We need a tethered electric work-class ROV with a manipulator arm, for research ships that collect rock, sediment and animals down to 6,000 m. Their present choice is a big hydraulic vehicle with its own crew, and the smaller ships can't carry one. Plan on six a year. I'd like to build each for under 400,000 dollars, ship's gear not included.

The arm has to lift 15 kg (weight in water) at full reach, and reach at least a metre. It must also turn ISO 13628-8 T-handles with a 19 mm bar; the stiff ones take 70 N m. We want to bring back 20 kg of samples a dive, stowed by the arm. The pilot must see the work and find the site in the dark. It should hold station in a knot of current from any side, and come up by itself if the power fails. With the arm stowed, keep it within 2.1 m long, 1.2 m wide and 1.7 m high, and under 850 kg in air. The ships' tethers bring 3 kV and one single-mode fibre, and must be able to take the vehicle's full weight in air. The crane has one hook, with a 25 mm shackle pin; allow for twice the weight, 15° off plumb. The crew will lean on the bow when they move it about, so count on 400 N there.

We have a normal subsea workshop: lathes, mills, routers, sheet cutting and bending, welding, nylon powder printing, and an electronics bench. Nearby firms do castings, forgings, mouldings, extrusions, tube bending, rubber, anodising and painting.

**Design reasoning**

**What 6,000 m and one hook ask for**

At 6,000 m the sea presses with about 60.5 MPa. Every part must bear that, be solid, or be filled with oil or water at sea pressure. Metal also costs foam: a litre of aluminium weighs 1.7 kg in sea water, and a litre of syntactic foam at 0.545 g/cm³ lifts only 0.48 kg, so each litre of metal needs 3.5 litres of foam.

The worst loads on the structure are the lift (2 × 748 kg, 14.7 kN), the tether pull (7.4 kN) and the arm at full reach. Six vehicles a year pay for no moulds or dies.

**An open frame with the foam on top and below**

A welded aluminium frame would be stiff, but its outer panels would need foam to carry them. I use two side plates of 25 mm HDPE, which is about neutral in water and takes knocks. Inside them, two 9.53 mm aluminium decks, 38.1 mm bars and two side frames carry the lift, tether and arm loads.

The foam comes to about 524 litres, or 286 kg. Some of it lies low because there isn't room for it all on top. The price is a weak righting moment: about 37 mm between weight and buoyancy, or 270 N m times the sine of the tilt.

**Holding still while the arm reaches out**

A 15 kg load at full reach hangs about 1.96 m ahead of the middle: 147 N × 1.96 m = 290 N m. With the arm's own shift I estimate 390 N m, more than the righting moment can ever give. The usual four level thrusters, with two upright ones side by side, can't pitch the vehicle, so they lose.

I use eight of one design, half of them with left-handed propellers: four level, 25° off the keel, and four slanted at 45° through ducts in the top float. At 300 N each, the slanted four give about 580 N m in pitch while the level ones balance their fore-and-aft push. They also give 4 × 300 × cos 45° = 850 N of heave.

Each thruster is a direct-drive 4.8 N m motor at 1,850 rpm (930 W) in an oil-filled aluminium housing. Opposed 7203 bearings take thrust both ways, and two seals in tandem run on a zirconia sleeve. The 150 mm propeller turns in a 153 mm nozzle. At 48 nozzles a year, sintered PA12 beats a mould.

**One dry housing and one in oil**

Two dry titanium housings would be simplest to service. I estimate a titanium tube with its caps at about 5,700 dollars, so for the cost aim's sake I make only one. The converters and thruster drives are pressure-tolerant types and sit in an oil-filled aluminium housing.

The computer, multiplexer and inertial unit stay dry. Their tube is 215 outside and 154 at the seal seat, where the von Mises stress is √3 × 60.5 × 2.05 = 215 MPa. Aluminium 6061-T6 or titanium grade 2 would leave a margin of only 1.28. Grade 5, at 828 MPa, leaves 3.8.

The high-voltage circuit holds 5.5 litres of oil and shrinks by about 0.3 litres at depth, against a 1.2 litre compensator. The arm has its own circuit, and so has each thruster.

**An arm from one joint module**

A hydraulic arm is strong, but it needs a pump, valves and hoses. I build slew, shoulder, elbow and wrist from one oil-filled electric module with a frameless motor, strain-wave reducer, crossed-roller bearing and spring-applied brake.

- **Shoulder:** the load asks 147 N × 1.16 m = 170 N m and the arm's weight in water about 140, so some 310 N m. The reducer is rated for 250 and peaks at 484. The brake holds 2.5 × 160 = 400 N m.
- **Elbow:** the load asks 147 N × 0.67 m = 99 N m, plus the forearm's weight, against the same 250.
- **Slew:** its axis is upright, so on a level vehicle it works only against water and inertia.
- **Wrist:** a shorter motor and a 30:1 set give 31 N m steadily and 88 at peak. A 160:1 set could break the hand.
- **Jaw:** a Tr12 × 2 screw locks itself and gives 1,580 N on the rod. On a T-handle that is 1,580 × 17 / 107 = 250 N a jaw. Three fingers pass between two, and a 20 mm notch takes the 19 mm bar.

With the elbow at the end of its travel, the finger tips are about 1,200 mm from the shoulder.

**Somewhere to put the samples**

A fixed basket ahead of the bow would add length. An HDPE drawer slides out 500 mm under the arm instead. When fully out it keeps 160 mm in its guides. A 200 N load at its middle then tips it over the skid floor's front edge, and its two 12 mm tongues press up on the guides with about 200 N in all.

The arm fills the starboard bin. Two equal bins of 180 mm would give it 8.9 litres, or about 14 kg of loose rock, so it is 260 mm wide: 636 × 260 × 78 mm is 12.9 litres, or about 20 kg. The port bin keeps 116 mm for fixed samplers. The actuator pushes on the rib between them, 72 mm to port and 150 mm from the middle of the rock. With 160 mm in the guides the drawer jams only if friction passes 160 / (2 × 150) = 0.53, and HDPE on HDPE has about 0.3.

**Lifting and hauling**

The 316 lift eye is bolted to a 38.1 × 63.5 beam. At twice the weight the beam sees 7.3 kN × 400 mm / 25,600 mm³ = 114 MPa. A pull 15° fore or aft adds 1.89 kN × 400 mm / 12,100 mm³ = 62 MPa at the bolt holes, against a yield of 276. The tether's armour is potted in a stainless socket on a gusseted hanger with six M8 screws.

**Making six a year**

- HDPE and foam are routed. The top float is bonded from two layers so that the cutter reaches through the slanted ducts.
- Bars are sawn, drilled and tapped; decks and brackets are laser-cut, and the brackets bent.
- Housings and joint parts are turned, then drilled on the mill.
- Rails are bent from one-inch 316 tube, with a 4.76 mm wall for the stays.

Motors, reducers, bearings, seals, connectors, cameras, sonars, lamps, the tilt unit and the drawer's actuator are bought.

**Cables, assembly and service**

The 3 kV runs through keyed connectors that no other lead fits. Leads are tied to sills, posts, saddles and deck, clear of the nozzles. A slip ring lets the wrist roll endlessly.

Thrusters, modules, hand and housings are tested on the bench. The lower deck is fitted out first; then come the upper frame, top float, slanted thrusters, side plates and skid, and last the canopy, arm and rails. With the arm swung away, the front leads unplugged and the rear cap drawn back to undo the tray's plug, each electronics tray draws out forwards over the cross bar. The power housing is drained first.

**Check against the brief**

- **6,000 m:** met on paper for the dry housing's tube, with a margin of 3.8; the stress in its caps, round their seven ports, is still to be worked out. Foam and bought instruments are rated for it; the arm's driver boards and encoders, in oil at full pressure, aren't yet. Pressure test to come.
- **15 kg at full reach:** met for a lift, not for a steady hold on the motor, which ends at about 9.7 kg. Beyond that the brake holds.
- **Reach:** met, 1.2 m against 1 m.
- **T-handle, 70 N m:** to be tested. The wrist gives 88 at peak, though only 31 steadily, but the jaw's self-locking screw must then hold about 70 / 0.051 = 1.4 kN a jaw, or 1.4 × 107 / 17 = 8.8 kN on the rod. The screw's M8 stud and nut are to be worked out for that before the test.
- **20 kg of samples:** to be tested. The drawer bears the weight, and the 12.9 litres of the bin that the arm fills hold about 20 kg of loose rock, level full. But even with the drawer out, the bin's last 188 mm stay under the foam; whether the arm can pack rock in there is to be tested, as the part in front holds only 14 kg. If it can't, that part's walls must rise by about 33 mm, clear of the actuator. The samplers for sediment and animals aren't in the model yet; stowed, they have about 120 mm of height under the foam.
- **Sight:** two cameras, four lamps and two sonars serve it, but the view of the hand is to be tested: the cameras tilt without panning and stand about 440 mm or more to port of the hand.
- **One knot:** sideways the thrusters give 4 × 300 × sin 25° = 507 N against about 360 N of drag (1.2 × 136 Pa × 2.2 m²), if the two that run astern push as hard as the others. Thrust and tether drag are to be tested.
- **Comes up by itself:** empty, it should be about 2 kg light, to be trimmed in a tank. With samples aboard it is missed: the vehicle is heavy and needs its thrusters or the tether. The four lead trim weights must therefore grow from 18 to 30 kg in water and hang under the skid floor, on a release that opens when the power fails and is pinned on deck; 30 + 2 kg of lift then beats the 12 kg or so that 20 kg of rock weighs in water, plus 15 kg in the self-locking jaw. The place of the 25 litres of foam that carry the added 12 kg, the tilt after the drop and the tether's weight on the vehicle are to be worked out. A jaw locked on a fixed handle would still hold the vehicle down, so the hand needs a release too.
- **Size:** met, about 1.84 × 1.04 × 1.50 m against 2.1 × 1.2 × 1.7.
- **Mass:** met, about 748 kg (foam 286, polymer 70, frame and rails 117, housings 97, thrusters 47, arm 49, the rest 82). The heavier drop weights and their foam add about 27 kg, and some 4% to the lift and tether loads. That makes 775 of the 850 kg without the two releases and the samplers, to be confirmed on the scales.
- **Tether:** 3 kV and fibre met, by 5 kV connectors, a 3 kV terminal block and a single-mode ferrule; the pull, 7.6 kN with the added lead and foam, is to be proof-tested.
- **Crane:** to be proof-tested. The eye takes the 25 mm pin. Its legs see about 150 MPa against a yield of 205, but on a pull fore or aft the eye also leans on the float's slot, and the foam's load there has to be worked out first.
- **400 N on the bow:** met on paper. With all of it on one corner, a stay with the rail's 1.6 mm wall and without the rail's help would see 316 MPa against a yield of 205. The stays therefore have a 4.76 mm wall, with 2.03 times the section modulus, and see 316 / 2.03 = 156 MPa. The added steel weighs 1.8 kg in water and takes 3.8 litres of foam, most of it under the canopy's after end. All of it on one corner is to be tested.
- **Cost:** not costed; a priced parts list has to be set against the 400,000 dollars before release. The single titanium housing, the shared joint module and the lack of tooling serve it.

Power is tight too: eight thrusters at full load take 8.6 of the converter's 10 kW, so the arm and full thrust have to share.

The model that follows still has the 18 kg of trim weights, bolted down. It can't be released for building until the heavier ones hang on their release and the hand has its own.

design.py (build123d, millimetres) builds the pieces and their assembly, and ends with product, the parts list, where each made piece names the folder of its shop programs. Part 1 of 6:

FILE: design.py
"""Tethered electric sampling ROV: eight thrusters, a five-function arm, a camera tilt unit and a sample drawer."""

import math

from build123d import *

# x runs aft, y to starboard, z up; x = 0 is the middle of the side window.

PITCH = {3: 0.5, 4: 0.7, 5: 0.8, 6: 1, 8: 1.25, 10: 1.5, 12: 1.75, 16: 2, 11.11: 1.27, 15.88: 1.411, 25.4: 1.814}
CLEAR = {3: 3.4, 4: 4.5, 5: 5.5, 6: 6.6, 8: 9, 10: 11, 12: 13.5, 16: 17.5}
PORT, POWER_PORT, HV_PORT, PORT_DEPTH = 11.11, 15.88, 25.4, 14  # 7/16-20 UNF, 5/8-18 UNF and 1-14 UNS ports of bulkhead connectors, which seal on the flat round them
PORT_BORE = {PORT: 9.8, POWER_PORT: 14.5, HV_PORT: 23.5}
CONNECTOR = {PORT: (19, 21, 62), POWER_PORT: (22, 26, 62), HV_PORT: (36, 40, 90)}  # hexagon, locking sleeve, length with the plug on
PILOT_PLAY, BOND, TIGHT, PIN_TIGHT = 0.05, 0.05, 0.012, 0.03
SHIM = 0.3  # chosen at assembly to set a bearing pair's end play
SIDES = (-1, 1)
CORNERS = [(sx, sy) for sx in SIDES for sy in SIDES]

# Side plates
HALF, PLATE_T, PLATE_ROUND, TOP = 455, 25, 4, 1350
PLATE_OUTLINE = [(-485, TOP, 30), (-592, 1218, 25), (-535, 1082, 30), (-352, 1082, 20), (-428, 580, 55), (-603, 560, 45), (-548, 250, 300), (-578, 65, 8), (-395, 65, 10),
                 (-362, 95, 20), (238, 95, 20), (272, 65, 10), (503, 65, 15), (722, 395, 90), (650, 555, 120), (408, 680, 90), (362, 1068, 35), (700, 1068, 70),
                 (700, 1185, 70), (395, TOP, 60)]
WINDOW = [(-278, 1100, 15), (-350, 605, 20), (350, 605, 20), (278, 1100, 15)]
SKID_CUTOUTS = [[(-440, 195, 12), (-30, 195, 35), (25, 240, 35), (-45, 358, 50), (-165, 352, 60), (-425, 228, 15)],
                [(20, 366, 10), (85, 208, 35), (420, 208, 50), (470, 285, 35), (420, 345, 45), (245, 372, 200)]]
PLATE_HOLES = ([(-240 + 170 * k, 1280, 104) for k in range(4)] + [(-435, 1236, 134), (447, 1229, 102), (-296, 1183, 72), (320, 1180, 72), (615, 1140, 100)]
               + [(-238 + 226 * k, 520, 116) for k in range(4)] + [(-478, 473, 140), (628, 447, 110)])
FOOT_X, FOOT_L, FOOT_W, FOOT_H, FOOT_SCREWS = (-490, 388), 180, 50, 65, 64

# Inner frame
BAR, DECK_T, FRAME_T = 38.1, 9.53, 9.53
INNER = HALF - FRAME_T
FLOAT_Z, LOWER_DECK_TOP = 1140, 591
UPPER_DECK_Z, LOWER_DECK_Z = FLOAT_Z - DECK_T, LOWER_DECK_TOP - DECK_T
UPPER_BAR, LOWER_BAR, STERN_BAR = (315, UPPER_DECK_Z - BAR / 2), (384, LOWER_DECK_TOP + BAR / 2), (560, 1227)
BAR_SCREWS_Y, SPOT_FACE = (-395, -90, 90, 395), (15, 2.5)
POST_W, HEADER_Z, POST_SCREWS_Z = 50, 1064, (930, 760)
SILL_L, SILL_SCREWS = 2 * LOWER_BAR[0] - BAR - 2, (-300, 0, 300)
FRAME_SCREW, COUNTERSINK = (12, 9), 13.44  # two M6 ISO 10642 beside each cross bar's M10 hold the side frame metal to metal
TIE_REACH, TIE_HEAD, TIE_STRAP, TIE_LOOPS = 14, 2, 1.4, {"Cable tie": 13, "Small cable tie": 10}
SILL_TIES = [side * (95 + 45 * k) for side in SIDES for k in range(5)]
POST_TIES_Z, POST_TIE_IN, DECK_TIE = (720, 865, 990), 16, (-600, 215)
DECK_HALF, UPPER_DECK_X, TONGUE_X, TONGUE_HALF = 444, 560, -940, 250
LOWER_DECK_X, LOWER_DECK_HALF = (-578, 520), HALF - 1  # the side frames stand on it
BEAM_Y, BEAM_L, BEAM_SCREWS = 150, 560, (60, 280, 500)
LIFT_X, LIFT_T, LIFT_W, LIFT_TOP, LIFT_BOLTS = -90, 19.05, 150, 1490, 90
LIFT_BEAM_H, LIFT_BEAM_SCREW_Z, LIFT_BEAM_SCREWS_Y = 63.5, 1085, (-330, 330)
LIFT_BEAM_X, LIFT_BEAM_Z = LIFT_X + (LIFT_T + BAR) / 2, UPPER_DECK_Z - LIFT_BEAM_H / 2
BEARER_X, BEARER_SCREWS, BEARER_GROOVE = (LOWER_DECK_X[0], 365), (-420, -345, -40, 345), (42, 45)  # two bars under the deck carry the arm's moment aft
EYES, TIE_D = [(x, y) for x in (-181, 284) for y in (-420, 420)], 19.05

# Floats: 524 l of syntactic foam, 286 kg
SEAM_Z = 1262  # the top float is bonded from two layers, so that the cutter reaches through its ducts
FLOAT_BOW, DECKHEAD_BOW, FLOAT_STERN, SLOPE_X, FLOAT_R, FLOAT_EDGE = -590, -500, 525, 395, 15, 8
DUCT_D, DUCT_MOUTH, DUCT_TILT, DUCT_AZIMUTH = 184, (245, 135), 45, 45
LOWER_FLOAT_X, LOWER_FLOAT_T = (-560, 520), 190
KEEL_X, KEEL_Y, KEEL_T, KEEL_CHANNEL = (LOWER_FLOAT_X[0], 32), (-200, HALF), 105, (70, 42)  # set toward the arm, whose weight it offsets
TOP_INSERTS_X, TOP_INSERTS_Z = (-325, -150, 185, 347), 1246
BAY_FLOAT_X, BAY_FLOAT_Y, BAY_FLOAT_T, BAY_GROOVE = 285, (-100, 405), 210, (104, 72)  # high in the bay, it carries the control housing and adds to the righting moment
BAY_FLOAT_BOLTS = [(side * (BAY_FLOAT_X - 30), y) for side in SIDES for y in (BAY_FLOAT_Y[0] + 30, BAY_FLOAT_Y[1] - 30)]
LOWER_FLOAT_BOLTS = [(sx * 120, sy * 370) for sx, sy in CORNERS]
FLOAT_WELL, FLOAT_SOCKETS, CANOPY_SOCKETS, SOCKET_SIZE = (190, -292, 90, 50), (106, 140), (-645, 340), (12, 20)  # well: x, y, diameter, depth
LOW_INSERTS_X, LOW_INSERTS_Z = (-380, -126, 126, 380), 450
INSERT_D, INSERT_L, INSERT_HOLE = 18, 30, 37
CANOPY_X, CANOPY_Z, CANOPY_T, CANOPY_BEVEL = (-1022, -505), 1300, 80, 36
BLOCK_OUTLINE = [(-818, HALF, 8), (-890, 240, 40), (-920, 100, 40), (-920, -100, 40), (-890, -240, 40), (-818, -HALF, 8), (-610, -HALF, 8), (-595, -400, 20), (-595, 400, 20), (-610, HALF, 8)]
CANOPY_BOLTS = [(x, y) for x in (-815, -650) for y in (-215, 215)]
SONAR_AT, SONAR_D, SONAR_SCREWS = (-752, -70), 108, 76

# Rails and skid
TUBE, TUBE_WALL, STAY_WALL, RAIL_R, STAY_R = 25.4, 1.6, 4.76, 50.8, 38.1  # a stay sees 156 MPa with 400 N on its corner of the bow
RAIL_Y, RAIL_AFT, RAIL_BOW, RAIL_Z, STAY_Z, STAY_X = HALF + PLATE_T + TUBE / 2, -340, -1048, 1310, 1166, -888
ROD_X, ROD_Z = (-892, -150), 108
CLAMPS = [(-360, RAIL_Z), (-360, STAY_Z), (-518, STAY_Z), (-542, ROD_Z), (-434, ROD_Z)]
CLAMP_W, CLAMP_L, CLAMP_H, CLAMP_GAP, CLAMP_SCREWS = 30, 74, 33, 0.8, 52
SKID_X, SKID_Z, SKID_SCREWS_X = (-525, 470), 140, (-490, -283, -113, 57, 227, 397)
SKID_TOP = SKID_Z + PLATE_T / 2
PERFORATED_X, PERFORATED_Y, PERFORATED_L, PERFORATED_H, PERFORATED_SCREWS = 205, 335, 340, 128, 290
COMPENSATOR_D, COMPENSATOR_Z = 100, 56
DRAWER_X, DRAWER_L, DRAWER_W, DRAWER_H, DRAWER_TONGUE, DRAWER_TRAVEL = -190, 660, 440, 90, (15, 12), 500
BIN_L, BINS = 636, ((-150, 116), (78, 260))  # each bin's middle and width; the starboard one holds 20 kg of loose rock
GUIDE_X, GUIDE_L, GUIDE_W, GUIDE_SCREWS, GUIDE_PLAY = -240, 560, 45, (-230, -120, 120, 230), 1
RAM_X, RAM_Y, RAM_RISE, RAM_OUT, RAM_L = -440, -72, 55, 30, DRAWER_TRAVEL + 150  # in line with the rib between the bins
LUG_T, LUG_FOOT, LUG_SCREWS, POST_FOOT, POST_FIXINGS = 30, (-76, 28), (-55, 15), 150, (20, 130)
WEIGHTS, WEIGHT, WEIGHT_SCREWS = [(200, -177), (200, 177), (423, 177), (423, 284)], (105, 94, 45), (-35, 35)  # aft against the arm, to starboard against the control housing; trimmed in a tank
ANODES = [(x, y) for x in (-40, 40) for y in (-350, 350)]

# Bent brackets: thickness and inside radius
HEAVY, LIGHT = (7.94, 12), (3.04, 4.5)
ANGLE_W, ANGLE_SCREWS, LOW_ANGLE, TALL_ANGLE, FOOT_EDGE = 56, 30, 55, 145, 14
FOOT_SCREWS_Y, BRACKET_W = 44, 80

# Thruster, along z from the housing's tail
TH_D, TH_NOSE_D, TH_NOSE, TH_CONE, TH_SPIGOT = 100, 62, 172, (92, 140), (40, 3)
TH_CAP_BORE, TH_CAP_T, TH_BOSS, TH_CAP_PCD, TH_NOSE_PCD, TH_MOUNT_PCD = 86, 10, (84, 18), 93, 51, 60
TH_STACK, TH_BEARING, TH_BEARING_Z, TH_SEAL = (30, 76), (17, 40, 12), (6, 135), (17, 30, 7)
TH_SLEEVE, TH_BLEED_Z, TH_COMPENSATOR = (14, 17, 40), 155, (32, 104)  # two seals in tandem run on the ceramic sleeve, which ends at the propeller
TH_SEAL_ROOM = 2 * TH_SEAL[2] + 0.3
NOZZLE_Z, NOZZLE_L, NOZZLE_BORE, NOZZLE_D = 175, 90, 153, 180
PROP_Z, PROP_HUB, PROP_D, PROP_PITCH, PROP_BLADES, PROP_SEAT = 197, (46, 40), 150, 170, 5, (14, 11)
LOWER_NOZZLE, LOWER_ANGLE, BAY_Z, UPPER_TAIL = (224, 357), 25, 720, 375
STATOR_D, STATOR_BORE, WINDING_D, WINDING_END, ROTOR_D, ROTOR_BORE = 85, 63, 80.6, 5.5, 61.8, 51
MAGNET_OUT, LEAD_TURN, LEAD_PCD, LEAD_L = 2, -100, 73.1, 15

# Pressure housings and junction box
POD_D, POD_BORE, POD_SEAT, POD_L, POD_X, POD_Y, POD_Z = 190, 152.4, 154, 495, -220, 105, 732  # each front cap draws its tray out over the cross bar and past the thruster
POD_BLEED_Z, POD_BLEED_FLAT = 50, (21, 1)  # in the power tube's crown
CONTROL_D, CONTROL_CROWN = 215, (160, 136, 72)  # dry at 6000 m; the caps' crown: foot, top, height
POD_CAP_T, POD_SPIGOT, POD_PCD, POD_PORT_PCD, POD_RINGS = 30, 28, 172, 100, (-8, -19)
SADDLE_X, SADDLE_HALF, SADDLE_FOOT, SADDLE_BOLT, SADDLE_GAP = (-115, 115), 292, 30, 236, 2
SADDLE_TOP, SADDLE_TIES = CONTROL_D / 2 + 22, [45 * k for k in range(-3, 4)]
TRAY_L, TRAY_W, TRAY_DROP, TRAY_STATIONS, TRAY_HOLES_Y, TRAY_UNDER = 392, 136, 11, (-75, -201, -327), 58, (-138, -264)
TRAY_END, TRAY_END_NOTCH, HARNESS, HARNESS_SCREWS = (POD_BORE - 0.8, 12.7), 104, (88, 18, 22), (-37, 37)
BOARD_SIZE, BOARD_HOLES_X, BOARD_T = (116, 126), 50, 1.6
SOCKET_ROWS, SWITCHED_X, FUSED_X = [17 * (2.5 - k) for k in range(6)], 25, 50
BOARD_INLET, BUS_PLUG, LEAK_PLUG, ENABLE_PLUG = (-50, 39), (-52, 20), (-52, -8), (-52, -32)
JBOX_AT, JBOX, JBOX_WALL, JBOX_EARS, JBOX_PORT_Z = (125, -190), (240, 140, 72), 22, 276, 37  # the lid's screw holes end 6 short of the largest port
JBOX_ROOF, JBOX_CORNER, JBOX_BLEED_X = 14, 12, 13  # it hangs lid down
JBOX_PORTS = [(-80, "Hose fitting"), (-44, "HV connector"), (-4, "Fibre connector"), (30, "Hose fitting"), (70, "Tether connector")]  # compensator, 3 kV, fibre, oil to the power housing, tether
BUTTON_ANODE = (25, 8)
LID_T, LID_EDGE, LID_CORD, LID_GROOVE = 19.05, 8, 3, (3, 4, 2.3)  # groove: land, width, depth; the lid seats on the rim and squeezes the O-ring by 0.7

# Instruments
TILT_AXIS, TILT_DOWN, TILT_Y, TILT_L, TILT_FLANGE, TILT_PCD = (-690, 944), 26, 20, 130, 12, 56
CAMERA_D, CAMERA_Y, CAMERA_CLAMPS, CAMERA_RISE, CRADLE_L = 78, (-300, -195), 84, 55, 220
LAMPS = [(-525, -395, 28), (-525, 395, 28), (-905, -375, 60), (-905, 375, 60)]  # x, y, degrees down
IMAGER_AT, IMAGER_DOWN = (-531, -305), 42
SHELF_X, SHELF_Y, BEACON_AT, STROBE_AT, HOOP_FEET = (541, 690), (-290, -20), (632, -160), (604, -90), [(612, -45), (660, -262)]
BEACON, STROBE, STRAP_W, STRAPS_Z = (78, 190), (42, 135), 7.6, (58, 90)  # diameter and height; two straps lash them together
HOOP_D, HOOP_H, SOCKET_DROP = 12.7, 290, 62
TETHER_W, TETHER_ROWS, TETHER_LIP, GUSSET_T, GUSSET_SPAN = 110, (22, 82, 142), 42, 4.76, 84  # the gussets see 55 MPa with the vehicle's weight on the tether
SHELF_SCREWS_Y = (SHELF_Y[0] + 30, SHELF_Y[1] - 110)

# Arm module, along z from its output face
MOD_D, MOD_BAND_D, MOD_BAND, MOD_FLAT, MOD_PAD_Z, MOD_PAD = 127, 139, (98, 166), 64, 132, (38, 40)
MOD_BODY, MOD_END, MOD_SEAT, MOD_PCD, MOD_SPIGOT, MOD_PORTS = (40, 230), 25, 112, 119.5, 10, 64
OUT_D, OUT_T, OUT_PCD, OUT_PILOT, DOWEL = 100, 14, 62, (40, 3), (10, 20, 11)  # dowel: diameter, length, pressed depth
PAD_DOWEL_SPAN, DOWEL_SLOT, DOWEL_SEAT = 44, 1.5, 10  # the pad's two dowels take the 484 N m peak at 140 MPa of shear
OUT_SEAL, CROSS, CROSS_Z = (80, 100, 10), (70, 100, 13), 28
SPLINE_D, SPLINE_W, SPLINE_PCD, SPLINE_Z, CUP_Z, CUP_D, CUP_PCD = 110, 14, 100, 71, 47, 81.28, 40
RATIO, WRIST_RATIO = 160, 30  # the wrist, with a short motor, can't give or hold more than 100 N m, which the hand bears
MOD_BEARING, MOD_BEARING_Z, MOD_STACK, MOD_SHAFT, MOD_SHAFT_FLAT = (25, 37, 7), (94, 161), (127, 150), (20, 14), 9
BRAKE_PLATE_Z, BRAKE_Z, BRAKE, BRAKE_PCD, REAR_BORE, STANDOFF_PCD = 161, 171, (80, 20), 70, 104, 94
READER_Z, BOARD_GAP, DRIVER_D, DRIVER_BORE, SENSE_TUBE, SLIP_RING_D = 201, 12, 102, 24, (12.75, 9.4), 22
TUBE_BUSH, RING_T, MOTOR_RING, OUTPUT_RING = (15.88, 9.5), 6, (44, READER_Z - 7), (30, READER_Z + 2.6)  # encoder rings: diameter, z
SLIP_ROTOR_D, SLIP_FLAT, SLIP_POST, SLIP_ARM_T = 9.2, 3.7, 8, 1  # the rotor is loose in the drawn tube's bore
SUPPLY_PITCH, PHASE_PADS, HALL_PLUG, BRAKE_PLUG, ENCODER_PLUG = 7.2, [(-6.3, 44), (0, 44), (6.3, 44)], (14.5, 41.5), (-13, 38), (0, -35)

# Arm links
SHOULDER, ARM_FACE_Y, LINK_T, LINK_W, UPPER_ARM, UPPER_LEAN = (-806, 477), 80, 31.75, 120, 520, 4
FOREARM, FOREARM_LEAN, FOREARM_T, FOREARM_W = 288, 14, 15.88, 148
SLEW_OFFSET, SLEW_T, MOUNT = 144, 19.05, (88.9, 127, 19.05, 127)  # mount: foot, web, wall, width
POCKETS, POCKET_START, POCKET_PITCH, POCKET_H, POCKET_HALF, POCKET_SLANT, POCKET_DEPTH = 4, 10, 112, 90, 50, 33, 10
INSET_SCREW, HEEL_ANODE, CLIPS_U, CLIP = (-12, 48), (-28, -74), (190, 330), (9, 6.8, 13, 1.8)  # cable clip: bore, radius, to its screw, tab
BOX_FORE, BOX_AFT, BOX_L, BOX_WALL, BOX_SCREWS = 86, 102, 186, 4, (-66, -22, 22, 66)
ARM_Y = ARM_FACE_Y + LINK_T + MOD_PAD_Z

# Hand, along z from the wrist's output face
WRIST_D, WRIST_L, WRIST_PLATE, WRIST_SCREW_Z = 122, 98, 22, 7
JAW_STACK, JAW_BEARING, JAW_BEARING_Z, JAW_ROD_D, JAW_SCREW_Z = (32.5, 45.5), (25, 52, 20.6), 56, 16, (33, 72)
CIRCLIP, CIRCLIP_GROOVE, STOP_WASHER = (1.2, 4.4, 3), (23.9, 1.3, 1.7), (6.4, 18, 1.6)  # DIN 471 25 x 1.2, 7 kN: thickness, lug, back; its groove: diameter, width, land
PALM, PALM_BASE, PALM_SCREWS = (140, 90, 68), 8, (92, 26)
FINGER_PLATE, FINGER_T, FINGER_GAP, PALM_PLAY = 12.7, 12, 1, 0.2  # ground to thickness; washers and spacers on the pivots leave 0.7 of the gap between the jaws at the least
PIVOT, LEVER, CROSSHEAD_Z, JAW_TRAVEL = (47, 146), (32, 11), 130, (-11.5, 9)  # lever: the link pin, inward and ahead of the pivot
JAW_PIN, LINK_PIN_L, PIN_PLAY, LINK_WIDE = 12, 65, 0.03, 22
CROSSHEAD = (26, 15, 11)  # across, behind and ahead of its pin
BUSH_WALL, BUSH_L, BUSH_TIGHT = 1, 10, 0.04
JAW_EYE = JAW_PIN + 2 * BUSH_WALL  # H7; a bush pressed in has an E10 bore, 0.01 to 0.08 over its m6 pin
SPACER, THRUST_WASHER_D = (12.2, 18, FINGER_T + 2 * FINGER_GAP - 0.1), 24
FINGER_OUTLINE = [(-46, 4, 10), (-12, -16, 20), (16, -14, 14), (24, 50, 45), (6, 112, 40), (-17, 144, 3), (-24, 138, 2), (-10, 104, 25), (-4, 58, 30), (-12, 24, 10), (-39, 25, 10)]
FINGER_NOTCH = (-16.5, 106, 20)  # x, y, diameter: the jaws close on the 19 mm bar of an ISO 13628-8 T-handle here
CLAW_ROLL = -22

UP = (Align.CENTER, Align.CENTER, Align.MIN)
DOWN = (Align.CENTER, Align.CENTER, Align.MAX)
X, Y, Z = Vector(1, 0, 0), Vector(0, 1, 0), Vector(0, 0, 1)


def sin(degrees):
    return math.sin(math.radians(degrees))


def cos(degrees):
    return math.cos(math.radians(degrees))


def frame(origin, z=Z, x=None):
    return Location(Plane(origin=origin, z_dir=z, x_dir=x))


def ring_of(pcd, count, z=0, start=0, flip=False):
    """Places on a bolt circle; flipped ones look toward -z."""
    return [Rot(0, 0, start + 360 * k / count) * Pos(pcd / 2, 0, z) * Rot(180 * flip, 0, 0) for k in range(count)]


def half_section(*corners):
    """The section of a round piece from (diameter, z) corners; a third number chamfers that corner."""
    spots, points = [Vector(c[0] / 2, c[1]) for c in corners], []
    for k, (corner, spot) in enumerate(zip(corners, spots)):
        points += [spot + (spots[(k + way) % len(spots)] - spot).normalized() * corner[2] for way in SIDES] if len(corner) > 2 else [spot]
    with BuildSketch(Plane.XZ) as section:
        with BuildLine():
            Polyline(*points, close=True)
        make_face()
    return section.sketch


def outline(corners, plane=Plane.XY):
    """A flat shape from (x, y, corner radius)."""
    with BuildSketch(plane) as shape:
        with BuildLine():
            Polyline(*[c[:2] for c in corners], close=True)
        make_face()
        for x, y, radius in corners:
            if radius:
                fillet(shape.vertices().sort_by_distance((x, y, 0))[0], radius)
    return shape.sketch


def slab(x0, x1, y0, y1, radius, plane=Plane.XY):
    return outline([(x0, y0, radius), (x1, y0, radius), (x1, y1, radius), (x0, y1, radius)], plane)


def holes(places, d, depth):
    """Holes along each place's -z."""
    with Locations(*places):
        Cylinder(d / 2, depth, align=DOWN, mode=Mode.SUBTRACT)


def tapped(places, size, depth):
    """Blind threads, with the tap drill running on past them."""
    holes(places, size, depth)
    holes(places, round(size - PITCH[size], 1), depth + 2.5 * PITCH[size])


def bar_holes(places, high):
    """Spot-faced holes for the M8 screws that hold a bar to a deck."""
    holes(places, CLEAR[8], high)
    holes(places, *SPOT_FACE)


def ports(places, size, depth):
    """Connectors' threads, with the wires' way running on to that depth."""
    holes(places, size, PORT_DEPTH)
    holes(places, PORT_BORE[size], depth)


def dowel_holes(places):
    holes(places, DOWEL[0] - PIN_TIGHT, DOWEL[2] + 1)
    holes(places, DOWEL[0] - 0.2, DOWEL[2] + 2.5)  # the drill runs on past the reamer


def dowel_slots(places, depth):
    """Close on a dowel across each place's x and free along it, so that it takes torque without locating a second time."""
    with BuildSketch(*[Plane(place) for place in places]) as slots:
        SlotCenterToCenter(DOWEL_SLOT, DOWEL[0] + PIN_PLAY)
    extrude(slots.sketch, -depth, mode=Mode.SUBTRACT)


def pad_seat(middle, depth):
    """A hole and a slot for the dowels of a module's pad; middle's x runs along the module."""
    holes([middle * Pos(-PAD_DOWEL_SPAN / 2, 0, 0)], DOWEL[0] + PIN_PLAY, depth)
    dowel_slots([middle * Pos(PAD_DOWEL_SPAN / 2, 0, 0)], depth)


def threads(places, size, depth, male=False):
    """The threads of a bought unit."""
    return [{"male": male, "d": size, "pitch": PITCH[size], "from": tuple(p.position), "to": tuple((p * Pos(0, 0, -depth)).position)} for p in places]


def ring_groove(d, z, cord):
    """Corners of an O-ring groove in a spigot of diameter d, z rising: 20% squeeze."""
    return [(d, z - 0.65 * cord), (d - 1.6 * cord + PILOT_PLAY, z - 0.65 * cord), (d - 1.6 * cord + PILOT_PLAY, z + 0.65 * cord), (d, z + 0.65 * cord)]


def bend_zone(sheet, angle, width):
    """A bend that starts at x = 0 from a foot lying on z = 0."""
    revolve(slab(-width / 2, width / 2, 0, sheet[0], 0, Plane.YZ), Axis((0, 0, sum(sheet)), (0, -1, 0)), angle)


def web(sheet, angle=90):
    """The outer face of the leg after that bend: x runs up the leg, z into the metal."""
    return Plane(origin=(sum(sheet) * sin(angle), 0, sum(sheet) * (1 - cos(angle))), x_dir=(cos(angle), 0, sin(angle)), z_dir=(-sin(angle), 0, cos(angle)))


def on_web(sheet, along, across=0, angle=90):
    """A place on that leg's inner face."""
    return web(sheet, angle).location * Pos(along, across, sheet[0])


def angle_blank(sheet, width, foot, leg, angle=90, radius=10):
    extrude(outline([(-foot, -width / 2, radius), (0, -width / 2, 0), (0, width / 2, 0), (-foot, width / 2, radius)]), sheet[0], dir=Z)
    bend_zone(sheet, angle, width)
    extrude(outline([(0, -width / 2, 0), (leg, -width / 2, radius), (leg, width / 2, radius), (0, width / 2, 0)], web(sheet, angle)), sheet[0], dir=web(sheet, angle).z_dir)


def foot_holes(sheet, x, spacing):
    return [Pos(-x, side * spacing / 2, sheet[0]) for side in SIDES]


# ---------------------------------------------------------------- Where things stand


def post_x(z):
    return UPPER_BAR[0] + (LOWER_BAR[0] - UPPER_BAR[0]) * (UPPER_BAR[1] - z) / (UPPER_BAR[1] - LOWER_BAR[1])


BAR_ENDS = [(side * x, z) for x, z in (UPPER_BAR, LOWER_BAR) for side in SIDES]
POST_SCREWS = [(side * post_x(z), z) for z in POST_SCREWS_Z for side in SIDES]
FRAME_SCREWS = [(x + way * FRAME_SCREW[0], z + way * FRAME_SCREW[1]) for x, z in BAR_ENDS for way in SIDES]
POST_TIES = [(side * (post_x(z) - POST_TIE_IN), z) for z in POST_TIES_Z for side in SIDES]
SIDE_INSERTS = [(x, TOP_INSERTS_Z) for x in TOP_INSERTS_X] + [(x, LOW_INSERTS_Z) for x in LOW_INSERTS_X]
CLAMP_HOLES = [(x, z + side * CLAMP_SCREWS / 2) for x, z in CLAMPS for side in SIDES]


def duct(sx, sy):
    """The middle of a duct's mouth, z pointing up and out of it, x square to its floor and down."""
    inward = Vector(-sx * cos(DUCT_AZIMUTH), -sy * sin(DUCT_AZIMUTH), 0)
    return frame((sx * DUCT_MOUTH[0], sy * DUCT_MOUTH[1], TOP), inward * sin(DUCT_TILT) + Z * cos(DUCT_TILT), inward * cos(DUCT_TILT) - Z * sin(DUCT_TILT))


def along_duct(sx, sy, run, z, facing=Z):
    """A place that far out from a duct's mouth in plan, x pointing back to it."""
    outward = Vector(sx * cos(DUCT_AZIMUTH), sy * sin(DUCT_AZIMUTH), 0)
    return frame(Vector(sx * DUCT_MOUTH[0], sy * DUCT_MOUTH[1], z) + outward * run, facing, -outward)


TAIL_RISE = (UPPER_DECK_Z - TOP + UPPER_TAIL * cos(DUCT_TILT)) / sin(DUCT_TILT)
BEND_RUN = sum(HEAVY) * math.tan(math.radians(DUCT_TILT / 2))
UPPER_WEB, LOWER_WEB = TAIL_RISE - BEND_RUN, BAY_Z - LOWER_DECK_TOP - sum(HEAVY)
UPPER_THRUSTERS = [duct(*c) * Pos(0, 0, TH_BOSS[1] - UPPER_TAIL) for c in CORNERS]
UPPER_BRACKETS = [along_duct(*c, UPPER_TAIL * sin(DUCT_TILT) + TAIL_RISE * cos(DUCT_TILT) + BEND_RUN, UPPER_DECK_Z, -Z) for c in CORNERS]
LOWER_THRUSTERS = [frame((sx * LOWER_NOZZLE[0], sy * LOWER_NOZZLE[1], BAY_Z), (-sx * cos(LOWER_ANGLE), sy * sin(LOWER_ANGLE), 0), Z) * Pos(0, 0, -NOZZLE_Z - NOZZLE_L / 2) for sx, sy in CORNERS]
LOWER_BRACKETS = [p * frame((LOWER_DECK_TOP - BAY_Z, 0, -TH_BOSS[1] - sum(HEAVY)), X, Z) for p in LOWER_THRUSTERS]
UPPER_FOOT, LOWER_FOOT = foot_holes(HEAVY, 56, FOOT_SCREWS_Y), foot_holes(HEAVY, 22, FOOT_SCREWS_Y)
HANGER_FOOT = LOWER_FOOT + foot_holes(HEAVY, 62, FOOT_SCREWS_Y)
TETHER_FOOT = [p for x in TETHER_ROWS for p in foot_holes(HEAVY, x, FOOT_SCREWS_Y)]
LOW_FOOT, TALL_FOOT = foot_holes(LIGHT, 20, ANGLE_SCREWS), foot_holes(HEAVY, 22, ANGLE_SCREWS)
LAMP_ANGLES = [frame((x, y + math.copysign(32 + sum(LIGHT), -y), LOWER_DECK_TOP if x > -UPPER_DECK_X else FLOAT_Z), Z, Y * math.copysign(1, y)) for x, y, _ in LAMPS]
IMAGER_ANGLE = frame((*IMAGER_AT, LOWER_DECK_TOP), Z, -Y) * Pos(-45 - sum(HEAVY), 0, 0)
TILT_HANGER = frame((TILT_AXIS[0], TILT_Y + sum(HEAVY), UPPER_DECK_Z), -Z, -Y)
TETHER_HANGER = frame((UPPER_DECK_X, 0, UPPER_DECK_Z), -Z, X)
JBOX_PLACE = frame((*JBOX_AT, UPPER_DECK_Z), -Z, X)
JBOX_FIXINGS = [Pos(side * JBOX_EARS / 2, 0, 11) for side in SIDES]
LID_SCREWS = [(i * (JBOX[0] / 2 - LID_EDGE) / 2, j * (JBOX[1] / 2 - LID_EDGE)) for i in range(-2, 3) for j in range(-1, 2) if j or abs(i) == 2]
SADDLE_FIXINGS = [(x, side * (SADDLE_HALF - 16)) for x in SADDLE_X for side in SIDES]
RAM_HEEL, RAM_Z = RAM_X + RAM_OUT + RAM_L, SKID_TOP + DRAWER_H + RAM_RISE
PERFORATED_PLACES = [frame((PERFORATED_X, side * (PERFORATED_Y + sum(LIGHT)), SKID_TOP), Z, -Y * side) for side in SIDES]
PERFORATED_FOOT = foot_holes(LIGHT, 18, 240)
COMPENSATORS = [frame((PERFORATED_X, side * (PERFORATED_Y - COMPENSATOR_D / 2 - 4), SKID_TOP + COMPENSATOR_Z), X, Y * side) for side in SIDES]
WEIGHT_FIXINGS = [(x, y + along) for x, y in WEIGHTS for along in WEIGHT_SCREWS]
GUIDE_Y = DRAWER_W / 2 + GUIDE_PLAY

SLEW_AT = Vector(SHOULDER[0] + SLEW_OFFSET, ARM_Y, SHOULDER[1] - MOD_FLAT)
LINK = frame((SHOULDER[0], ARM_FACE_Y + LINK_T, SHOULDER[1]), -Y, (cos(UPPER_LEAN), 0, -sin(UPPER_LEAN)))
ELBOW_AT = (LINK * Pos(0, UPPER_ARM, 0)).position
TO_CLAW, FORWARD = Vector(-sin(FOREARM_LEAN), 0, -cos(FOREARM_LEAN)), Vector(-cos(FOREARM_LEAN), 0, sin(FOREARM_LEAN))
FOREARM_PLACE = frame(ELBOW_AT + Y * MOD_PAD_Z + FORWARD * MOD_FLAT, FORWARD, TO_CLAW)
MODULES = {"slew": frame(SLEW_AT, Z, X), "shoulder": frame(LINK.position, Y, -Z), "elbow": frame(ELBOW_AT, Y, FORWARD),
           "wrist": FOREARM_PLACE * frame((FOREARM + MOD_PAD_Z, 0, FOREARM_T + MOD_FLAT), -X, -Z)}
HAND = MODULES["wrist"] * Rot(180, 0, 0) * Rot(0, 0, CLAW_ROLL)
PAD_HOLES = [frame((MOD_FLAT, sy * MOD_PAD[0] / 2, MOD_PAD_Z + sz * MOD_PAD[1] / 2), X) for sy, sz in CORNERS]
PAD = frame((MOD_FLAT, 0, MOD_PAD_Z), X, Z)
PAD_DOWELS = [PAD * Pos(side * PAD_DOWEL_SPAN / 2, 0, 0) for side in SIDES]
MOUNT_PLACE = Pos(SLEW_AT.X + MOD_FLAT, ARM_Y, LOWER_DECK_TOP + MOUNT[2])
MOUNT_BOLTS_X, MOUNT_BOLTS_Y = (38, 74), 46
MOUNT_BOLTS = [Pos(x, side * MOUNT_BOLTS_Y, 0) for x in MOUNT_BOLTS_X for side in SIDES]
BEARERS_Y = [ARM_Y + side * MOUNT_BOLTS_Y for side in SIDES]


def plan(base, places):
    """Where these places of a bracket fall on the deck."""
    return [tuple((base * p).position)[:2] for p in places]


# ---------------------------------------------------------------- Frame


def make_side_plate():
    with BuildPart() as plate:
        extrude(outline(PLATE_OUTLINE), PLATE_T, dir=Z)
        for opening in (WINDOW, *SKID_CUTOUTS):
            extrude(outline(opening), PLATE_T, dir=Z, mode=Mode.SUBTRACT)
        fillet(plate.faces().filter_by(Plane.XY).edges(), PLATE_ROUND)
        for x, z, d in PLATE_HOLES:
            holes([Pos(x, z, PLATE_T)], d, PLATE_T)
        holes([Pos(x, z, PLATE_T) for x, z in BAR_ENDS + SIDE_INSERTS + [STERN_BAR] + [(x, SKID_Z) for x in SKID_SCREWS_X]], CLEAR[10], PLATE_T)
        holes([Pos(x, z, PLATE_T) for x, z in POST_SCREWS], CLEAR[8], PLATE_T)
        holes([Pos(x, z, PLATE_T) for x, z in CLAMP_HOLES], 8, PLATE_T)
        tapped([frame((x + side * FOOT_SCREWS / 2, FOOT_H, PLATE_T / 2), -Y) for x in FOOT_X for side in SIDES], 10, 28)
    return plate.part


def make_foot():
    with BuildPart() as foot:
        extrude(outline([(-FOOT_L / 2 + 14, 0, 12), (FOOT_L / 2 - 14, 0, 12), (FOOT_L / 2, FOOT_H, 3), (-FOOT_L / 2, FOOT_H, 3)]), FOOT_W, dir=Z)
        seats = [frame((side * FOOT_SCREWS / 2, 0, FOOT_W / 2), -Y) for side in SIDES]
        holes(seats, CLEAR[10], FOOT_H)
        holes(seats, 22, 20)
    return foot.part


def make_side_frame():
    low, edge = LOWER_DECK_TOP, POST_W / 2
    starboard = [(post_x(HEADER_Z) - edge, HEADER_Z, 12), (post_x(low) - edge, low, 4), (post_x(low) + edge, low, 4), (post_x(UPPER_DECK_Z) + edge, UPPER_DECK_Z + 6, 8)]
    with BuildPart() as side:
        extrude(outline(starboard + [(-x, z, r) for x, z, r in starboard[::-1]]), FRAME_T, dir=Z)
        holes([Pos(x, z, FRAME_T) for x, z in BAR_ENDS], CLEAR[10], FRAME_T)
        holes([Pos(x, z, FRAME_T) for x, z in POST_SCREWS], 8, FRAME_T)
        holes([Pos(x, z, FRAME_T) for x, z in POST_TIES], 5, FRAME_T)
        with Locations(*[frame((x, z, face), Z * way) for x, z in FRAME_SCREWS for face, way in ((FRAME_T, 1), (0, -1))]):
            CounterSinkHole(CLEAR[6] / 2, COUNTERSINK / 2, FRAME_T, 90)  # from both faces, so that it serves on either side
        holes([Pos(LIFT_BEAM_X, LIFT_BEAM_SCREW_Z, FRAME_T)], CLEAR[16], FRAME_T)
    return side.part


def make_cross_bar():
    with BuildPart() as bar:
        Box(BAR, 2 * INNER, BAR)
        tapped([frame(Y * side * INNER, Y * side) for side in SIDES], 10, 28)
        tapped([frame((way * FRAME_SCREW[0], side * INNER, way * FRAME_SCREW[1]), Y * side) for side, way in CORNERS], 6, 17)
        bar_holes([Pos(0, y, BAR / 2) for y in BAR_SCREWS_Y], BAR)
        holes([frame((BAR / 2, side * BEAM_Y, 0), X) for side in SIDES], CLEAR[10], BAR)
    return bar.part


def make_stern_bar():
    with BuildPart() as bar:
        Box(BAR, 2 * HALF, BAR)
        tapped([frame(Y * side * HALF, Y * side) for side in SIDES], 10, 28)
        tapped([frame((0, y, -BAR / 2), -Z) for y in SHELF_SCREWS_Y], 8, 18)
    return bar.part


def make_shelf_post():
    """Two of them tie the stern bar to the deck, so that it can't turn on its end screws"""
    with BuildPart() as post:
        Cylinder(BAR / 2, SHELF_Z - FLOAT_Z, align=UP)
        Hole(CLEAR[8] / 2)
    return post.part


def make_lift_beam():
    with BuildPart() as beam:
        Box(BAR, 2 * INNER, LIFT_BEAM_H)
        tapped([frame((0, side * INNER, LIFT_BEAM_SCREW_Z - LIFT_BEAM_Z), Y * side) for side in SIDES], 16, 34)
        holes([frame((BAR / 2, side * LIFT_BOLTS / 2, 0), X) for side in SIDES], CLEAR[12], BAR)
        bar_holes([frame((0, y, -LIFT_BEAM_H / 2), -Z) for y in LIFT_BEAM_SCREWS_Y], LIFT_BEAM_H)
    return beam.part


def make_canopy_beam():
    with BuildPart() as beam:
        Box(BEAM_L, BAR, BAR, align=(Align.MAX, Align.CENTER, Align.CENTER))
        tapped([frame((0, 0, 0), X)], 10, 26)
        bar_holes([frame((-x, 0, -BAR / 2), -Z) for x in BEAM_SCREWS], BAR)
    return beam.part


def make_sill_bar():
    with BuildPart() as bar:
        Box(SILL_L, BAR, BAR)
        bar_holes([Pos(x, 0, BAR / 2) for x in SILL_SCREWS], BAR)
        tapped([Pos(x, 0, BAR / 2) for x in SILL_TIES], 5, 11)
    return bar.part


def make_arm_bearer():
    with BuildPart() as bar:
        extrude(slab(*BEARER_X, -BAR / 2, BAR / 2, 0), BAR / 2, both=True)
        tapped([Pos(MOUNT_PLACE.position.X + x, 0, BAR / 2) for x in MOUNT_BOLTS_X], 12, 24)
        bar_holes([frame((x, 0, -BAR / 2), -Z) for x in BEARER_SCREWS], BAR)
    return bar.part


def make_lift_eye():
    half, low = LIFT_W / 2, LIFT_BEAM_Z - 28
    with BuildPart() as eye:
        extrude(outline([(-half, low, 10), (half, low, 10), (half, TOP + 20, 30), (0, LIFT_TOP + 32, 34), (-half, TOP + 20, 30)]), LIFT_T, dir=Z)
        extrude(outline([(-half + 16, TOP + 8, 10), (half - 16, TOP + 8, 10), (0, LIFT_TOP - 10, 14)]), LIFT_T, dir=Z, mode=Mode.SUBTRACT)  # takes a shackle pin of 25
        holes([Pos(side * LIFT_BOLTS / 2, LIFT_BEAM_Z, LIFT_T) for side in SIDES], CLEAR[12], LIFT_T)
    return eye.part


def make_tie_rod():
    with BuildPart() as rod:
        Cylinder(TIE_D / 2, TOP - FLOAT_Z, align=UP)
        tapped([Pos(0, 0, TOP - FLOAT_Z), Rot(180, 0, 0)], 10, 20)
    return rod.part


def make_upper_deck():
    starboard = [(UPPER_DECK_X, DECK_HALF, 12), (-UPPER_DECK_X, DECK_HALF, 12), (-UPPER_DECK_X, TONGUE_HALF, 30), (TONGUE_X + 70, TONGUE_HALF, 20), (TONGUE_X + 70, 343, 8), (TONGUE_X, 343, 8)]
    m8 = ([(side * UPPER_BAR[0], y) for side in SIDES for y in BAR_SCREWS_Y] + [(LIFT_BEAM_X, y) for y in LIFT_BEAM_SCREWS_Y]
          + [(-UPPER_BAR[0] - BAR / 2 - x, side * BEAM_Y) for side in SIDES for x in BEAM_SCREWS] + [p for b in UPPER_BRACKETS for p in plan(b, UPPER_FOOT)]
          + [p for b in LAMP_ANGLES[2:] for p in plan(b, LOW_FOOT)] + plan(TILT_HANGER, HANGER_FOOT) + plan(TETHER_HANGER, TETHER_FOOT) + plan(JBOX_PLACE, JBOX_FIXINGS))
    with BuildPart() as deck:
        extrude(outline(starboard + [(x, -y, r) for x, y, r in starboard[::-1]]), DECK_T, dir=Z)
        extrude(slab(UPPER_DECK_X - BAR, STERN_BAR[0] + 24, SHELF_SCREWS_Y[0] - 30, SHELF_SCREWS_Y[1] + 30, 12), DECK_T, dir=Z)  # under the shelf's posts
        with BuildSketch():
            with Locations(*[along_duct(*c, TOP - FLOAT_Z + DECK_T / 2, 0) for c in CORNERS]):
                SlotOverall(DUCT_D / cos(DUCT_TILT) + 14, DUCT_D)
            with Locations((LIFT_X, 0)):
                RectangleRounded(LIFT_T + 3, LIFT_W + 6, 2)
            with Locations((120, 175)):
                RectangleRounded(240, 400, 40)
            with Locations((-205, -230), (-205, 230)):
                RectangleRounded(100, 260, 40)
            with Locations((-470, 0)):
                RectangleRounded(110, 200, 40)
        extrude(amount=DECK_T, mode=Mode.SUBTRACT)
        holes([Pos(*p, DECK_T) for p in m8], 8, DECK_T)
        holes([Pos(*p, DECK_T) for p in EYES + CANOPY_BOLTS], CLEAR[10], DECK_T)
        holes([Pos(*p, DECK_T) for p in BAY_FLOAT_BOLTS], 10, DECK_T)
        holes([Pos(DECK_TIE[0], side * DECK_TIE[1], DECK_T) for side in SIDES], 5, DECK_T)
        holes([Pos(STERN_BAR[0], y, DECK_T) for y in SHELF_SCREWS_Y], CLEAR[8], DECK_T)
        holes([Pos(SONAR_AT[0] + side * SONAR_SCREWS / 2, SONAR_AT[1], DECK_T) for side in SIDES], CLEAR[8], DECK_T)
        holes([Pos(*SONAR_AT, DECK_T)], 30, DECK_T)
    return deck.part


def make_lower_deck():
    m8 = ([(side * LOWER_BAR[0], y) for side in SIDES for y in BAR_SCREWS_Y] + [(x, side * (INNER - BAR / 2)) for side in SIDES for x in SILL_SCREWS]
          + [p for b in LOWER_BRACKETS for p in plan(b, LOWER_FOOT)] + [p for b in LAMP_ANGLES[:2] for p in plan(b, LOW_FOOT)] + plan(IMAGER_ANGLE, TALL_FOOT)
          + [(x, y) for x in BEARER_SCREWS for y in BEARERS_Y] + SADDLE_FIXINGS + ANODES)
    with BuildPart() as deck:
        extrude(slab(*LOWER_DECK_X, -LOWER_DECK_HALF, LOWER_DECK_HALF, 12), DECK_T, dir=Z)
        with BuildSketch():
            with Locations((-245, 0), (0, 0), (245, 0)):
                RectangleRounded(150, 240, 40)  # drains
            with Locations((-450, -350)):
                RectangleRounded(76, 150, 20)
        extrude(amount=DECK_T, mode=Mode.SUBTRACT)
        holes([Pos(*p, DECK_T) for p in m8], 8, DECK_T)
        holes([Pos(*p, DECK_T) for p in plan(MOUNT_PLACE, MOUNT_BOLTS)], CLEAR[12], DECK_T)
        holes([Pos(*p, DECK_T) for p in LOWER_FLOAT_BOLTS], CLEAR[10], DECK_T)
    return deck.part


# ---------------------------------------------------------------- Floats


def lift_slot():
    return slab(LIFT_X - 11, LIFT_X + 11, -LIFT_W / 2 - 10, LIFT_W / 2 + 10, 10)


def float_openings(z):
    """Ducts, lift slot and tie rod holes through a layer of the top float whose underside lies at z."""
    with Locations(*[Pos(0, 0, -z) * duct(*c) for c in CORNERS]):
        Cylinder(DUCT_D / 2, 900, mode=Mode.SUBTRACT)
    extrude(lift_slot(), TOP - z, dir=Z, mode=Mode.SUBTRACT)
    holes([Pos(*p, TOP - z) for p in EYES], 20, TOP - z)


def make_top_float():
    with BuildPart() as layer:
        extrude(outline([(DECKHEAD_BOW, -HALF, FLOAT_R), (FLOAT_STERN, -HALF, 0), (FLOAT_STERN, HALF, 0), (DECKHEAD_BOW, HALF, FLOAT_R)]), TOP - SEAM_Z, dir=Z)
        root = DECKHEAD_BOW + 2 * FLOAT_R
        extrude(outline([(FLOAT_BOW, -HALF, 40), (root, -HALF, 0), (root, HALF, 0), (FLOAT_BOW, HALF, 40)]), CANOPY_Z - SEAM_Z - 1, dir=Z)  # reaches under the canopy and carries the stays
        extrude(outline([(SLOPE_X, TOP - SEAM_Z, 0), (FLOAT_STERN, 4, 0), (FLOAT_STERN, TOP - SEAM_Z, 0)], Plane.XZ), HALF, both=True, mode=Mode.SUBTRACT)
        extrude(outline([(DECKHEAD_BOW, TOP - SEAM_Z - FLOAT_EDGE, 0), (DECKHEAD_BOW + FLOAT_EDGE, TOP - SEAM_Z, 0), (DECKHEAD_BOW, TOP - SEAM_Z, 0)], Plane.XZ), HALF, both=True, mode=Mode.SUBTRACT)
        float_openings(SEAM_Z)
        holes([Pos(*FLOAT_WELL[:2], TOP - SEAM_Z)], *FLOAT_WELL[2:])
        holes([Pos(FLOAT_SOCKETS[0], side * FLOAT_SOCKETS[1], TOP - SEAM_Z) for side in SIDES], *SOCKET_SIZE)
    return layer.part


def make_middle_float():
    with BuildPart() as layer:
        extrude(outline([(FLOAT_BOW, -HALF, 40), (FLOAT_STERN, -HALF, 0), (FLOAT_STERN, HALF, 0), (FLOAT_BOW, HALF, 40)]), SEAM_Z - FLOAT_Z, dir=Z)
        float_openings(FLOAT_Z)
        holes([frame((x, side * HALF, TOP_INSERTS_Z - FLOAT_Z), Y * side) for x in TOP_INSERTS_X for side in SIDES], INSERT_D, INSERT_HOLE)
    return layer.part


def make_lower_float():
    with BuildPart() as block:
        extrude(slab(*LOWER_FLOAT_X, -HALF, HALF, FLOAT_R), LOWER_FLOAT_T, dir=Z)
        with Locations(*[(0, y, LOWER_FLOAT_T) for y in BEARERS_Y]):
            Box(-2 * LOWER_FLOAT_X[0], *BEARER_GROOVE, align=DOWN, mode=Mode.SUBTRACT)
        holes([frame((x, side * HALF, LOW_INSERTS_Z - LOWER_DECK_Z + LOWER_FLOAT_T), Y * side) for x in LOW_INSERTS_X for side in SIDES], INSERT_D, INSERT_HOLE)
        holes([Pos(*p, LOWER_FLOAT_T) for p in LOWER_FLOAT_BOLTS], INSERT_D, INSERT_HOLE)
    return block.part


def make_keel_float():
    with BuildPart() as block:
        extrude(slab(*KEEL_X, *KEEL_Y, FLOAT_R), KEEL_T, dir=Z)
        with Locations((0, RAM_Y, 0)):
            Box(-2 * KEEL_X[0], *KEEL_CHANNEL, align=UP, mode=Mode.SUBTRACT)  # for the drawer's actuator
    return block.part

def make_bay_float():
    with BuildPart() as block:
        extrude(slab(-BAY_FLOAT_X, BAY_FLOAT_X, *BAY_FLOAT_Y, FLOAT_R), BAY_FLOAT_T, dir=Z)
        with Locations((LIFT_BEAM_X, 0, BAY_FLOAT_T)):
            Box(BAY_GROOVE[0], 2 * HALF, BAY_GROOVE[1], align=DOWN, mode=Mode.SUBTRACT)  # for the lift beam and its bolts
        holes([Pos(*p, BAY_FLOAT_T) for p in BAY_FLOAT_BOLTS], INSERT_D, BAY_FLOAT_T)
    return block.part


def make_canopy():
    with BuildPart() as canopy:
        extrude(slab(*CANOPY_X, -HALF, HALF, 0), CANOPY_T, dir=Z)
        rim = canopy.edges().group_by(Axis.Z)[-1].sort_by(Axis.X)
        chamfer(rim[:-1], CANOPY_BEVEL)
        extrude(outline([(CANOPY_X[1] - FLOAT_EDGE, CANOPY_T, 0), (CANOPY_X[1], CANOPY_T - FLOAT_EDGE, 0), (CANOPY_X[1], CANOPY_T, 0)], Plane.XZ), HALF, both=True, mode=Mode.SUBTRACT)
        fillet(canopy.edges().filter_by(Axis.Z).group_by(Axis.X)[0], FLOAT_R)
        holes([Pos(*SONAR_AT, CANOPY_T)], SONAR_D + 4, CANOPY_T)
        holes([Pos(CANOPY_SOCKETS[0], side * CANOPY_SOCKETS[1], CANOPY_T) for side in SIDES], *SOCKET_SIZE)
        holes([frame((*p, 0), -Z) for p in CANOPY_BOLTS], INSERT_D, INSERT_HOLE)
    return canopy.part


def make_canopy_block():
    high = CANOPY_Z - FLOAT_Z
    with BuildPart() as block:
        extrude(outline(BLOCK_OUTLINE), high, dir=Z)
        holes([Pos(*SONAR_AT, high)], SONAR_D + 4, high)
        holes([Pos(*p, high) for p in CANOPY_BOLTS], INSERT_D, high)
    return block.part


def make_float_insert():
    with BuildPart() as insert:
        revolve(half_section((10, 0), (INSERT_D - 0.2, 0, 0.5), (INSERT_D - 0.2, -INSERT_L, 1), (10, -INSERT_L)), Axis.Z)
    return insert.part


# ---------------------------------------------------------------- Rails and skid


def tube_section(path, d=TUBE, wall=TUBE_WALL):
    with BuildSketch(Plane(path @ 0, z_dir=path % 0)) as section:
        Circle(d / 2)
        if wall:
            Circle(d / 2 - wall, mode=Mode.SUBTRACT)
    return section.sketch


def make_guard_rail():
    """Like the stays and the skid rods, it floods through its plugs."""
    with BuildPart() as rail:
        with BuildLine() as path:
            FilletPolyline((RAIL_AFT, -RAIL_Y), (RAIL_BOW, -RAIL_Y), (RAIL_BOW, RAIL_Y), (RAIL_AFT, RAIL_Y), radius=RAIL_R)
        sweep(tube_section(path.wire()), path.wire())
    return rail.part


def make_rail_stay():
    with BuildPart() as stay:
        with BuildLine() as path:
            FilletPolyline((RAIL_AFT - STAY_X, 0), (0, 0), (0, RAIL_Z - STAY_Z - 6), radius=STAY_R)
        sweep(tube_section(path.wire(), wall=STAY_WALL), path.wire())
        holes([frame((TUBE, RAIL_Z - STAY_Z, 0), X)], TUBE, 2 * TUBE)  # coped to the guard rail
    return stay.part


def make_skid_rod():
    with BuildPart() as rod:
        Cylinder(TUBE / 2, ROD_X[1] - ROD_X[0], align=UP)
        Hole(TUBE / 2 - TUBE_WALL)
    return rod.part


def make_tube_clamp():
    with BuildPart() as clamp:
        extrude(outline([(-CLAMP_L / 2, CLAMP_GAP, 1), (CLAMP_L / 2, CLAMP_GAP, 1), (CLAMP_L / 2, CLAMP_H, 4), (-CLAMP_L / 2, CLAMP_H, 4)]), CLAMP_W, dir=Z)
        with BuildSketch():
            SlotOverall(2 * TUBE, TUBE, rotation=90)
        extrude(amount=CLAMP_W, mode=Mode.SUBTRACT)
        holes([frame((side * CLAMP_SCREWS / 2, CLAMP_H, CLAMP_W / 2), Y) for side in SIDES], CLEAR[8], CLAMP_H)
    return clamp.part


GUIDE_FIXINGS = [Pos(x, GUIDE_W - 14, PLATE_T) for x in GUIDE_SCREWS]
GUIDE_PLACES = [frame((GUIDE_X, side * GUIDE_Y, SKID_TOP), Z, X * side) for side in SIDES]


def make_skid_floor():
    m8 = [p for g in GUIDE_PLACES for p in plan(g, GUIDE_FIXINGS)] + [p for b in PERFORATED_PLACES for p in plan(b, PERFORATED_FOOT)] + WEIGHT_FIXINGS
    with BuildPart() as floor:
        extrude(slab(*SKID_X, -HALF, HALF, 10), PLATE_T, dir=Z)
        holes([Pos(x, y, PLATE_T) for x in (-400, -220, -40) for y in (-110, 110)], 130, PLATE_T)
        holes([Pos(x, y, PLATE_T) for x in (-380, -200) for y in (-350, 350)], 100, PLATE_T)
        holes([Pos(*p, PLATE_T) for p in m8], 8, PLATE_T)
        holes([Pos(RAM_HEEL + x, RAM_Y, PLATE_T) for x in POST_FIXINGS], CLEAR[8], PLATE_T)
        tapped([frame((x, side * HALF, PLATE_T / 2), Y * side) for x in SKID_SCREWS_X for side in SIDES], 10, 38)
    return floor.part


def make_drawer():
    """The arm fills the starboard bin; the other takes fixed samplers."""
    with BuildPart() as drawer:
        Box(DRAWER_L, DRAWER_W + 2 * DRAWER_TONGUE[0], DRAWER_TONGUE[1], align=UP)
        Box(DRAWER_L, DRAWER_W, DRAWER_H, align=UP)
        with BuildSketch(Plane.XY.offset(DRAWER_H)):
            for y, wide in BINS:
                with Locations((0, y)):
                    RectangleRounded(BIN_L, wide, 20)
        extrude(amount=DRAWER_TONGUE[1] - DRAWER_H, mode=Mode.SUBTRACT)
        holes([Pos(side * BIN_L / 4, y, DRAWER_TONGUE[1]) for side in SIDES for y, _ in BINS], 12.5, DRAWER_TONGUE[1])  # drains
        tapped([Pos(RAM_X + x - DRAWER_X, RAM_Y, DRAWER_H) for x in LUG_SCREWS], 8, 24)
    return drawer.part


def make_drawer_guide():
    with BuildPart() as guide:
        extrude(slab(-GUIDE_L / 2, GUIDE_L / 2, 0, GUIDE_W, 0), PLATE_T, dir=Z)
        extrude(slab(-GUIDE_L / 2, GUIDE_L / 2, 0, DRAWER_TONGUE[0], 0), DRAWER_TONGUE[1] + GUIDE_PLAY, dir=Z, mode=Mode.SUBTRACT)
        holes(GUIDE_FIXINGS, CLEAR[8], PLATE_T)
    return guide.part


def make_push_lug():
    """Stands on the rib between the drawer's bins; the actuator's rod bears on x = 0."""
    (toe, heel), top = LUG_FOOT, RAM_RISE + 18
    with BuildPart() as lug:
        extrude(outline([(toe, 0, 1), (heel, 0, 1), (heel, PLATE_T, 3), (0, PLATE_T, 5), (0, top, 5), (-LUG_T, top, 5), (-LUG_T, PLATE_T, 8), (toe, PLATE_T, 3)]), PLATE_T, dir=Z)
        holes([frame((x, PLATE_T, PLATE_T / 2), Y) for x in LUG_SCREWS], CLEAR[8], PLATE_T)
        holes([frame((0, RAM_RISE, PLATE_T / 2), X)], CLEAR[8], LUG_T)
    return lug.part


def make_actuator_post():
    """Stands on the skid's floor; the actuator's case bears on x = 0."""
    axis = RAM_Z - SKID_TOP
    with BuildPart() as post:
        extrude(outline([(0, 0, 1), (POST_FOOT, 0, 1), (POST_FOOT, 36, 10), (LUG_T, axis - 20, 10), (LUG_T, axis + 22, 5), (0, axis + 22, 5)]), PLATE_T, dir=Z)
        tapped([frame((x, 0, PLATE_T / 2), -Y) for x in POST_FIXINGS], 8, 24)
        holes([frame((LUG_T, axis, PLATE_T / 2), X)], CLEAR[8], LUG_T)
    return post.part


COMPENSATOR_SCREWS = [on_web(LIGHT, COMPENSATOR_Z - sum(LIGHT), side * PERFORATED_SCREWS / 2) for side in SIDES]


def make_perforated_bracket():
    leg = PERFORATED_H - sum(LIGHT)
    with BuildPart() as bracket:
        angle_blank(LIGHT, PERFORATED_L, 32, leg)
        extrude(slab(16, leg - 56, -125, 125, 10, web(LIGHT)), LIGHT[0], dir=web(LIGHT).z_dir, mode=Mode.SUBTRACT)
        holes([on_web(LIGHT, leg - 28, 50 * k - 125) for k in range(6)], 34, LIGHT[0])
        holes(PERFORATED_FOOT + COMPENSATOR_SCREWS, CLEAR[8], LIGHT[0])
    return bracket.part


def make_angle(sheet, height, foot):
    with BuildPart() as bracket:
        angle_blank(sheet, ANGLE_W, FOOT_EDGE - foot[0].position.X, height - sum(sheet) + 22)
        holes(foot + [on_web(sheet, height - sum(sheet))], CLEAR[8], sheet[0])
    return bracket.part


def make_low_angle():
    return make_angle(LIGHT, LOW_ANGLE, LOW_FOOT)


def make_tall_angle():
    return make_angle(HEAVY, TALL_ANGLE, TALL_FOOT)


# ---------------------------------------------------------------- Thruster

TH_MOUNT = ring_of(TH_MOUNT_PCD, 4, -TH_BOSS[1], 45, True)
TH_PORT = ring_of(TH_MOUNT_PCD, 1, -TH_BOSS[1], 0, True)
TH_OIL_PORT, TH_BLEED = frame((0, 0, -TH_BOSS[1]), -Z), frame((TH_NOSE_D / 2 - 1.5, 0, TH_BLEED_Z), X)
TH_EARTH = Pos(0, 35, 14) * Rot(0, 0, -20)


def make_thruster_housing():
    bore, outer, wide = TH_BEARING
    seat, end = TH_BEARING_Z[1], TH_NOSE + TH_SPIGOT[1]
    with BuildPart() as housing:
        revolve(half_section((TH_CAP_BORE, 0, 1), (TH_D, 0, 0.5), (TH_D, TH_CONE[0]), (TH_NOSE_D, TH_CONE[1]), (TH_NOSE_D, TH_NOSE, 0.5), (TH_SPIGOT[0], TH_NOSE), (TH_SPIGOT[0], end, 0.5),
                             (TH_SEAL[1], end, 0.6), (TH_SEAL[1], end - TH_SEAL_ROOM), (bore + 5, end - TH_SEAL_ROOM), (bore + 5, seat + wide + 3), (outer - 5, seat + wide + 3), (outer - 5, seat + wide),
                             (outer - TIGHT, seat + wide), (outer - TIGHT, seat, 0.5), (outer + 4, seat), (outer + 4, TH_STACK[1] + 8), (WINDING_D + 2, TH_STACK[1] + 8), (WINDING_D + 2, TH_STACK[1]),
                             (STATOR_D + BOND, TH_STACK[1]), (STATOR_D + BOND, 18), (TH_CAP_BORE, 16)), Axis.Z)
        tapped(ring_of(TH_CAP_PCD, 4, 0, 22.5, True), 4, 12)
        tapped(ring_of(TH_NOSE_PCD, 4, TH_NOSE, 45), 4, 10)
        holes([TH_BLEED * Pos(0, 0, 2)], 11, 2)
        holes([TH_BLEED], 5, 10)
        holes([TH_BLEED], 5 - PITCH[5], TH_NOSE_D / 2 - 5)
    return housing.part
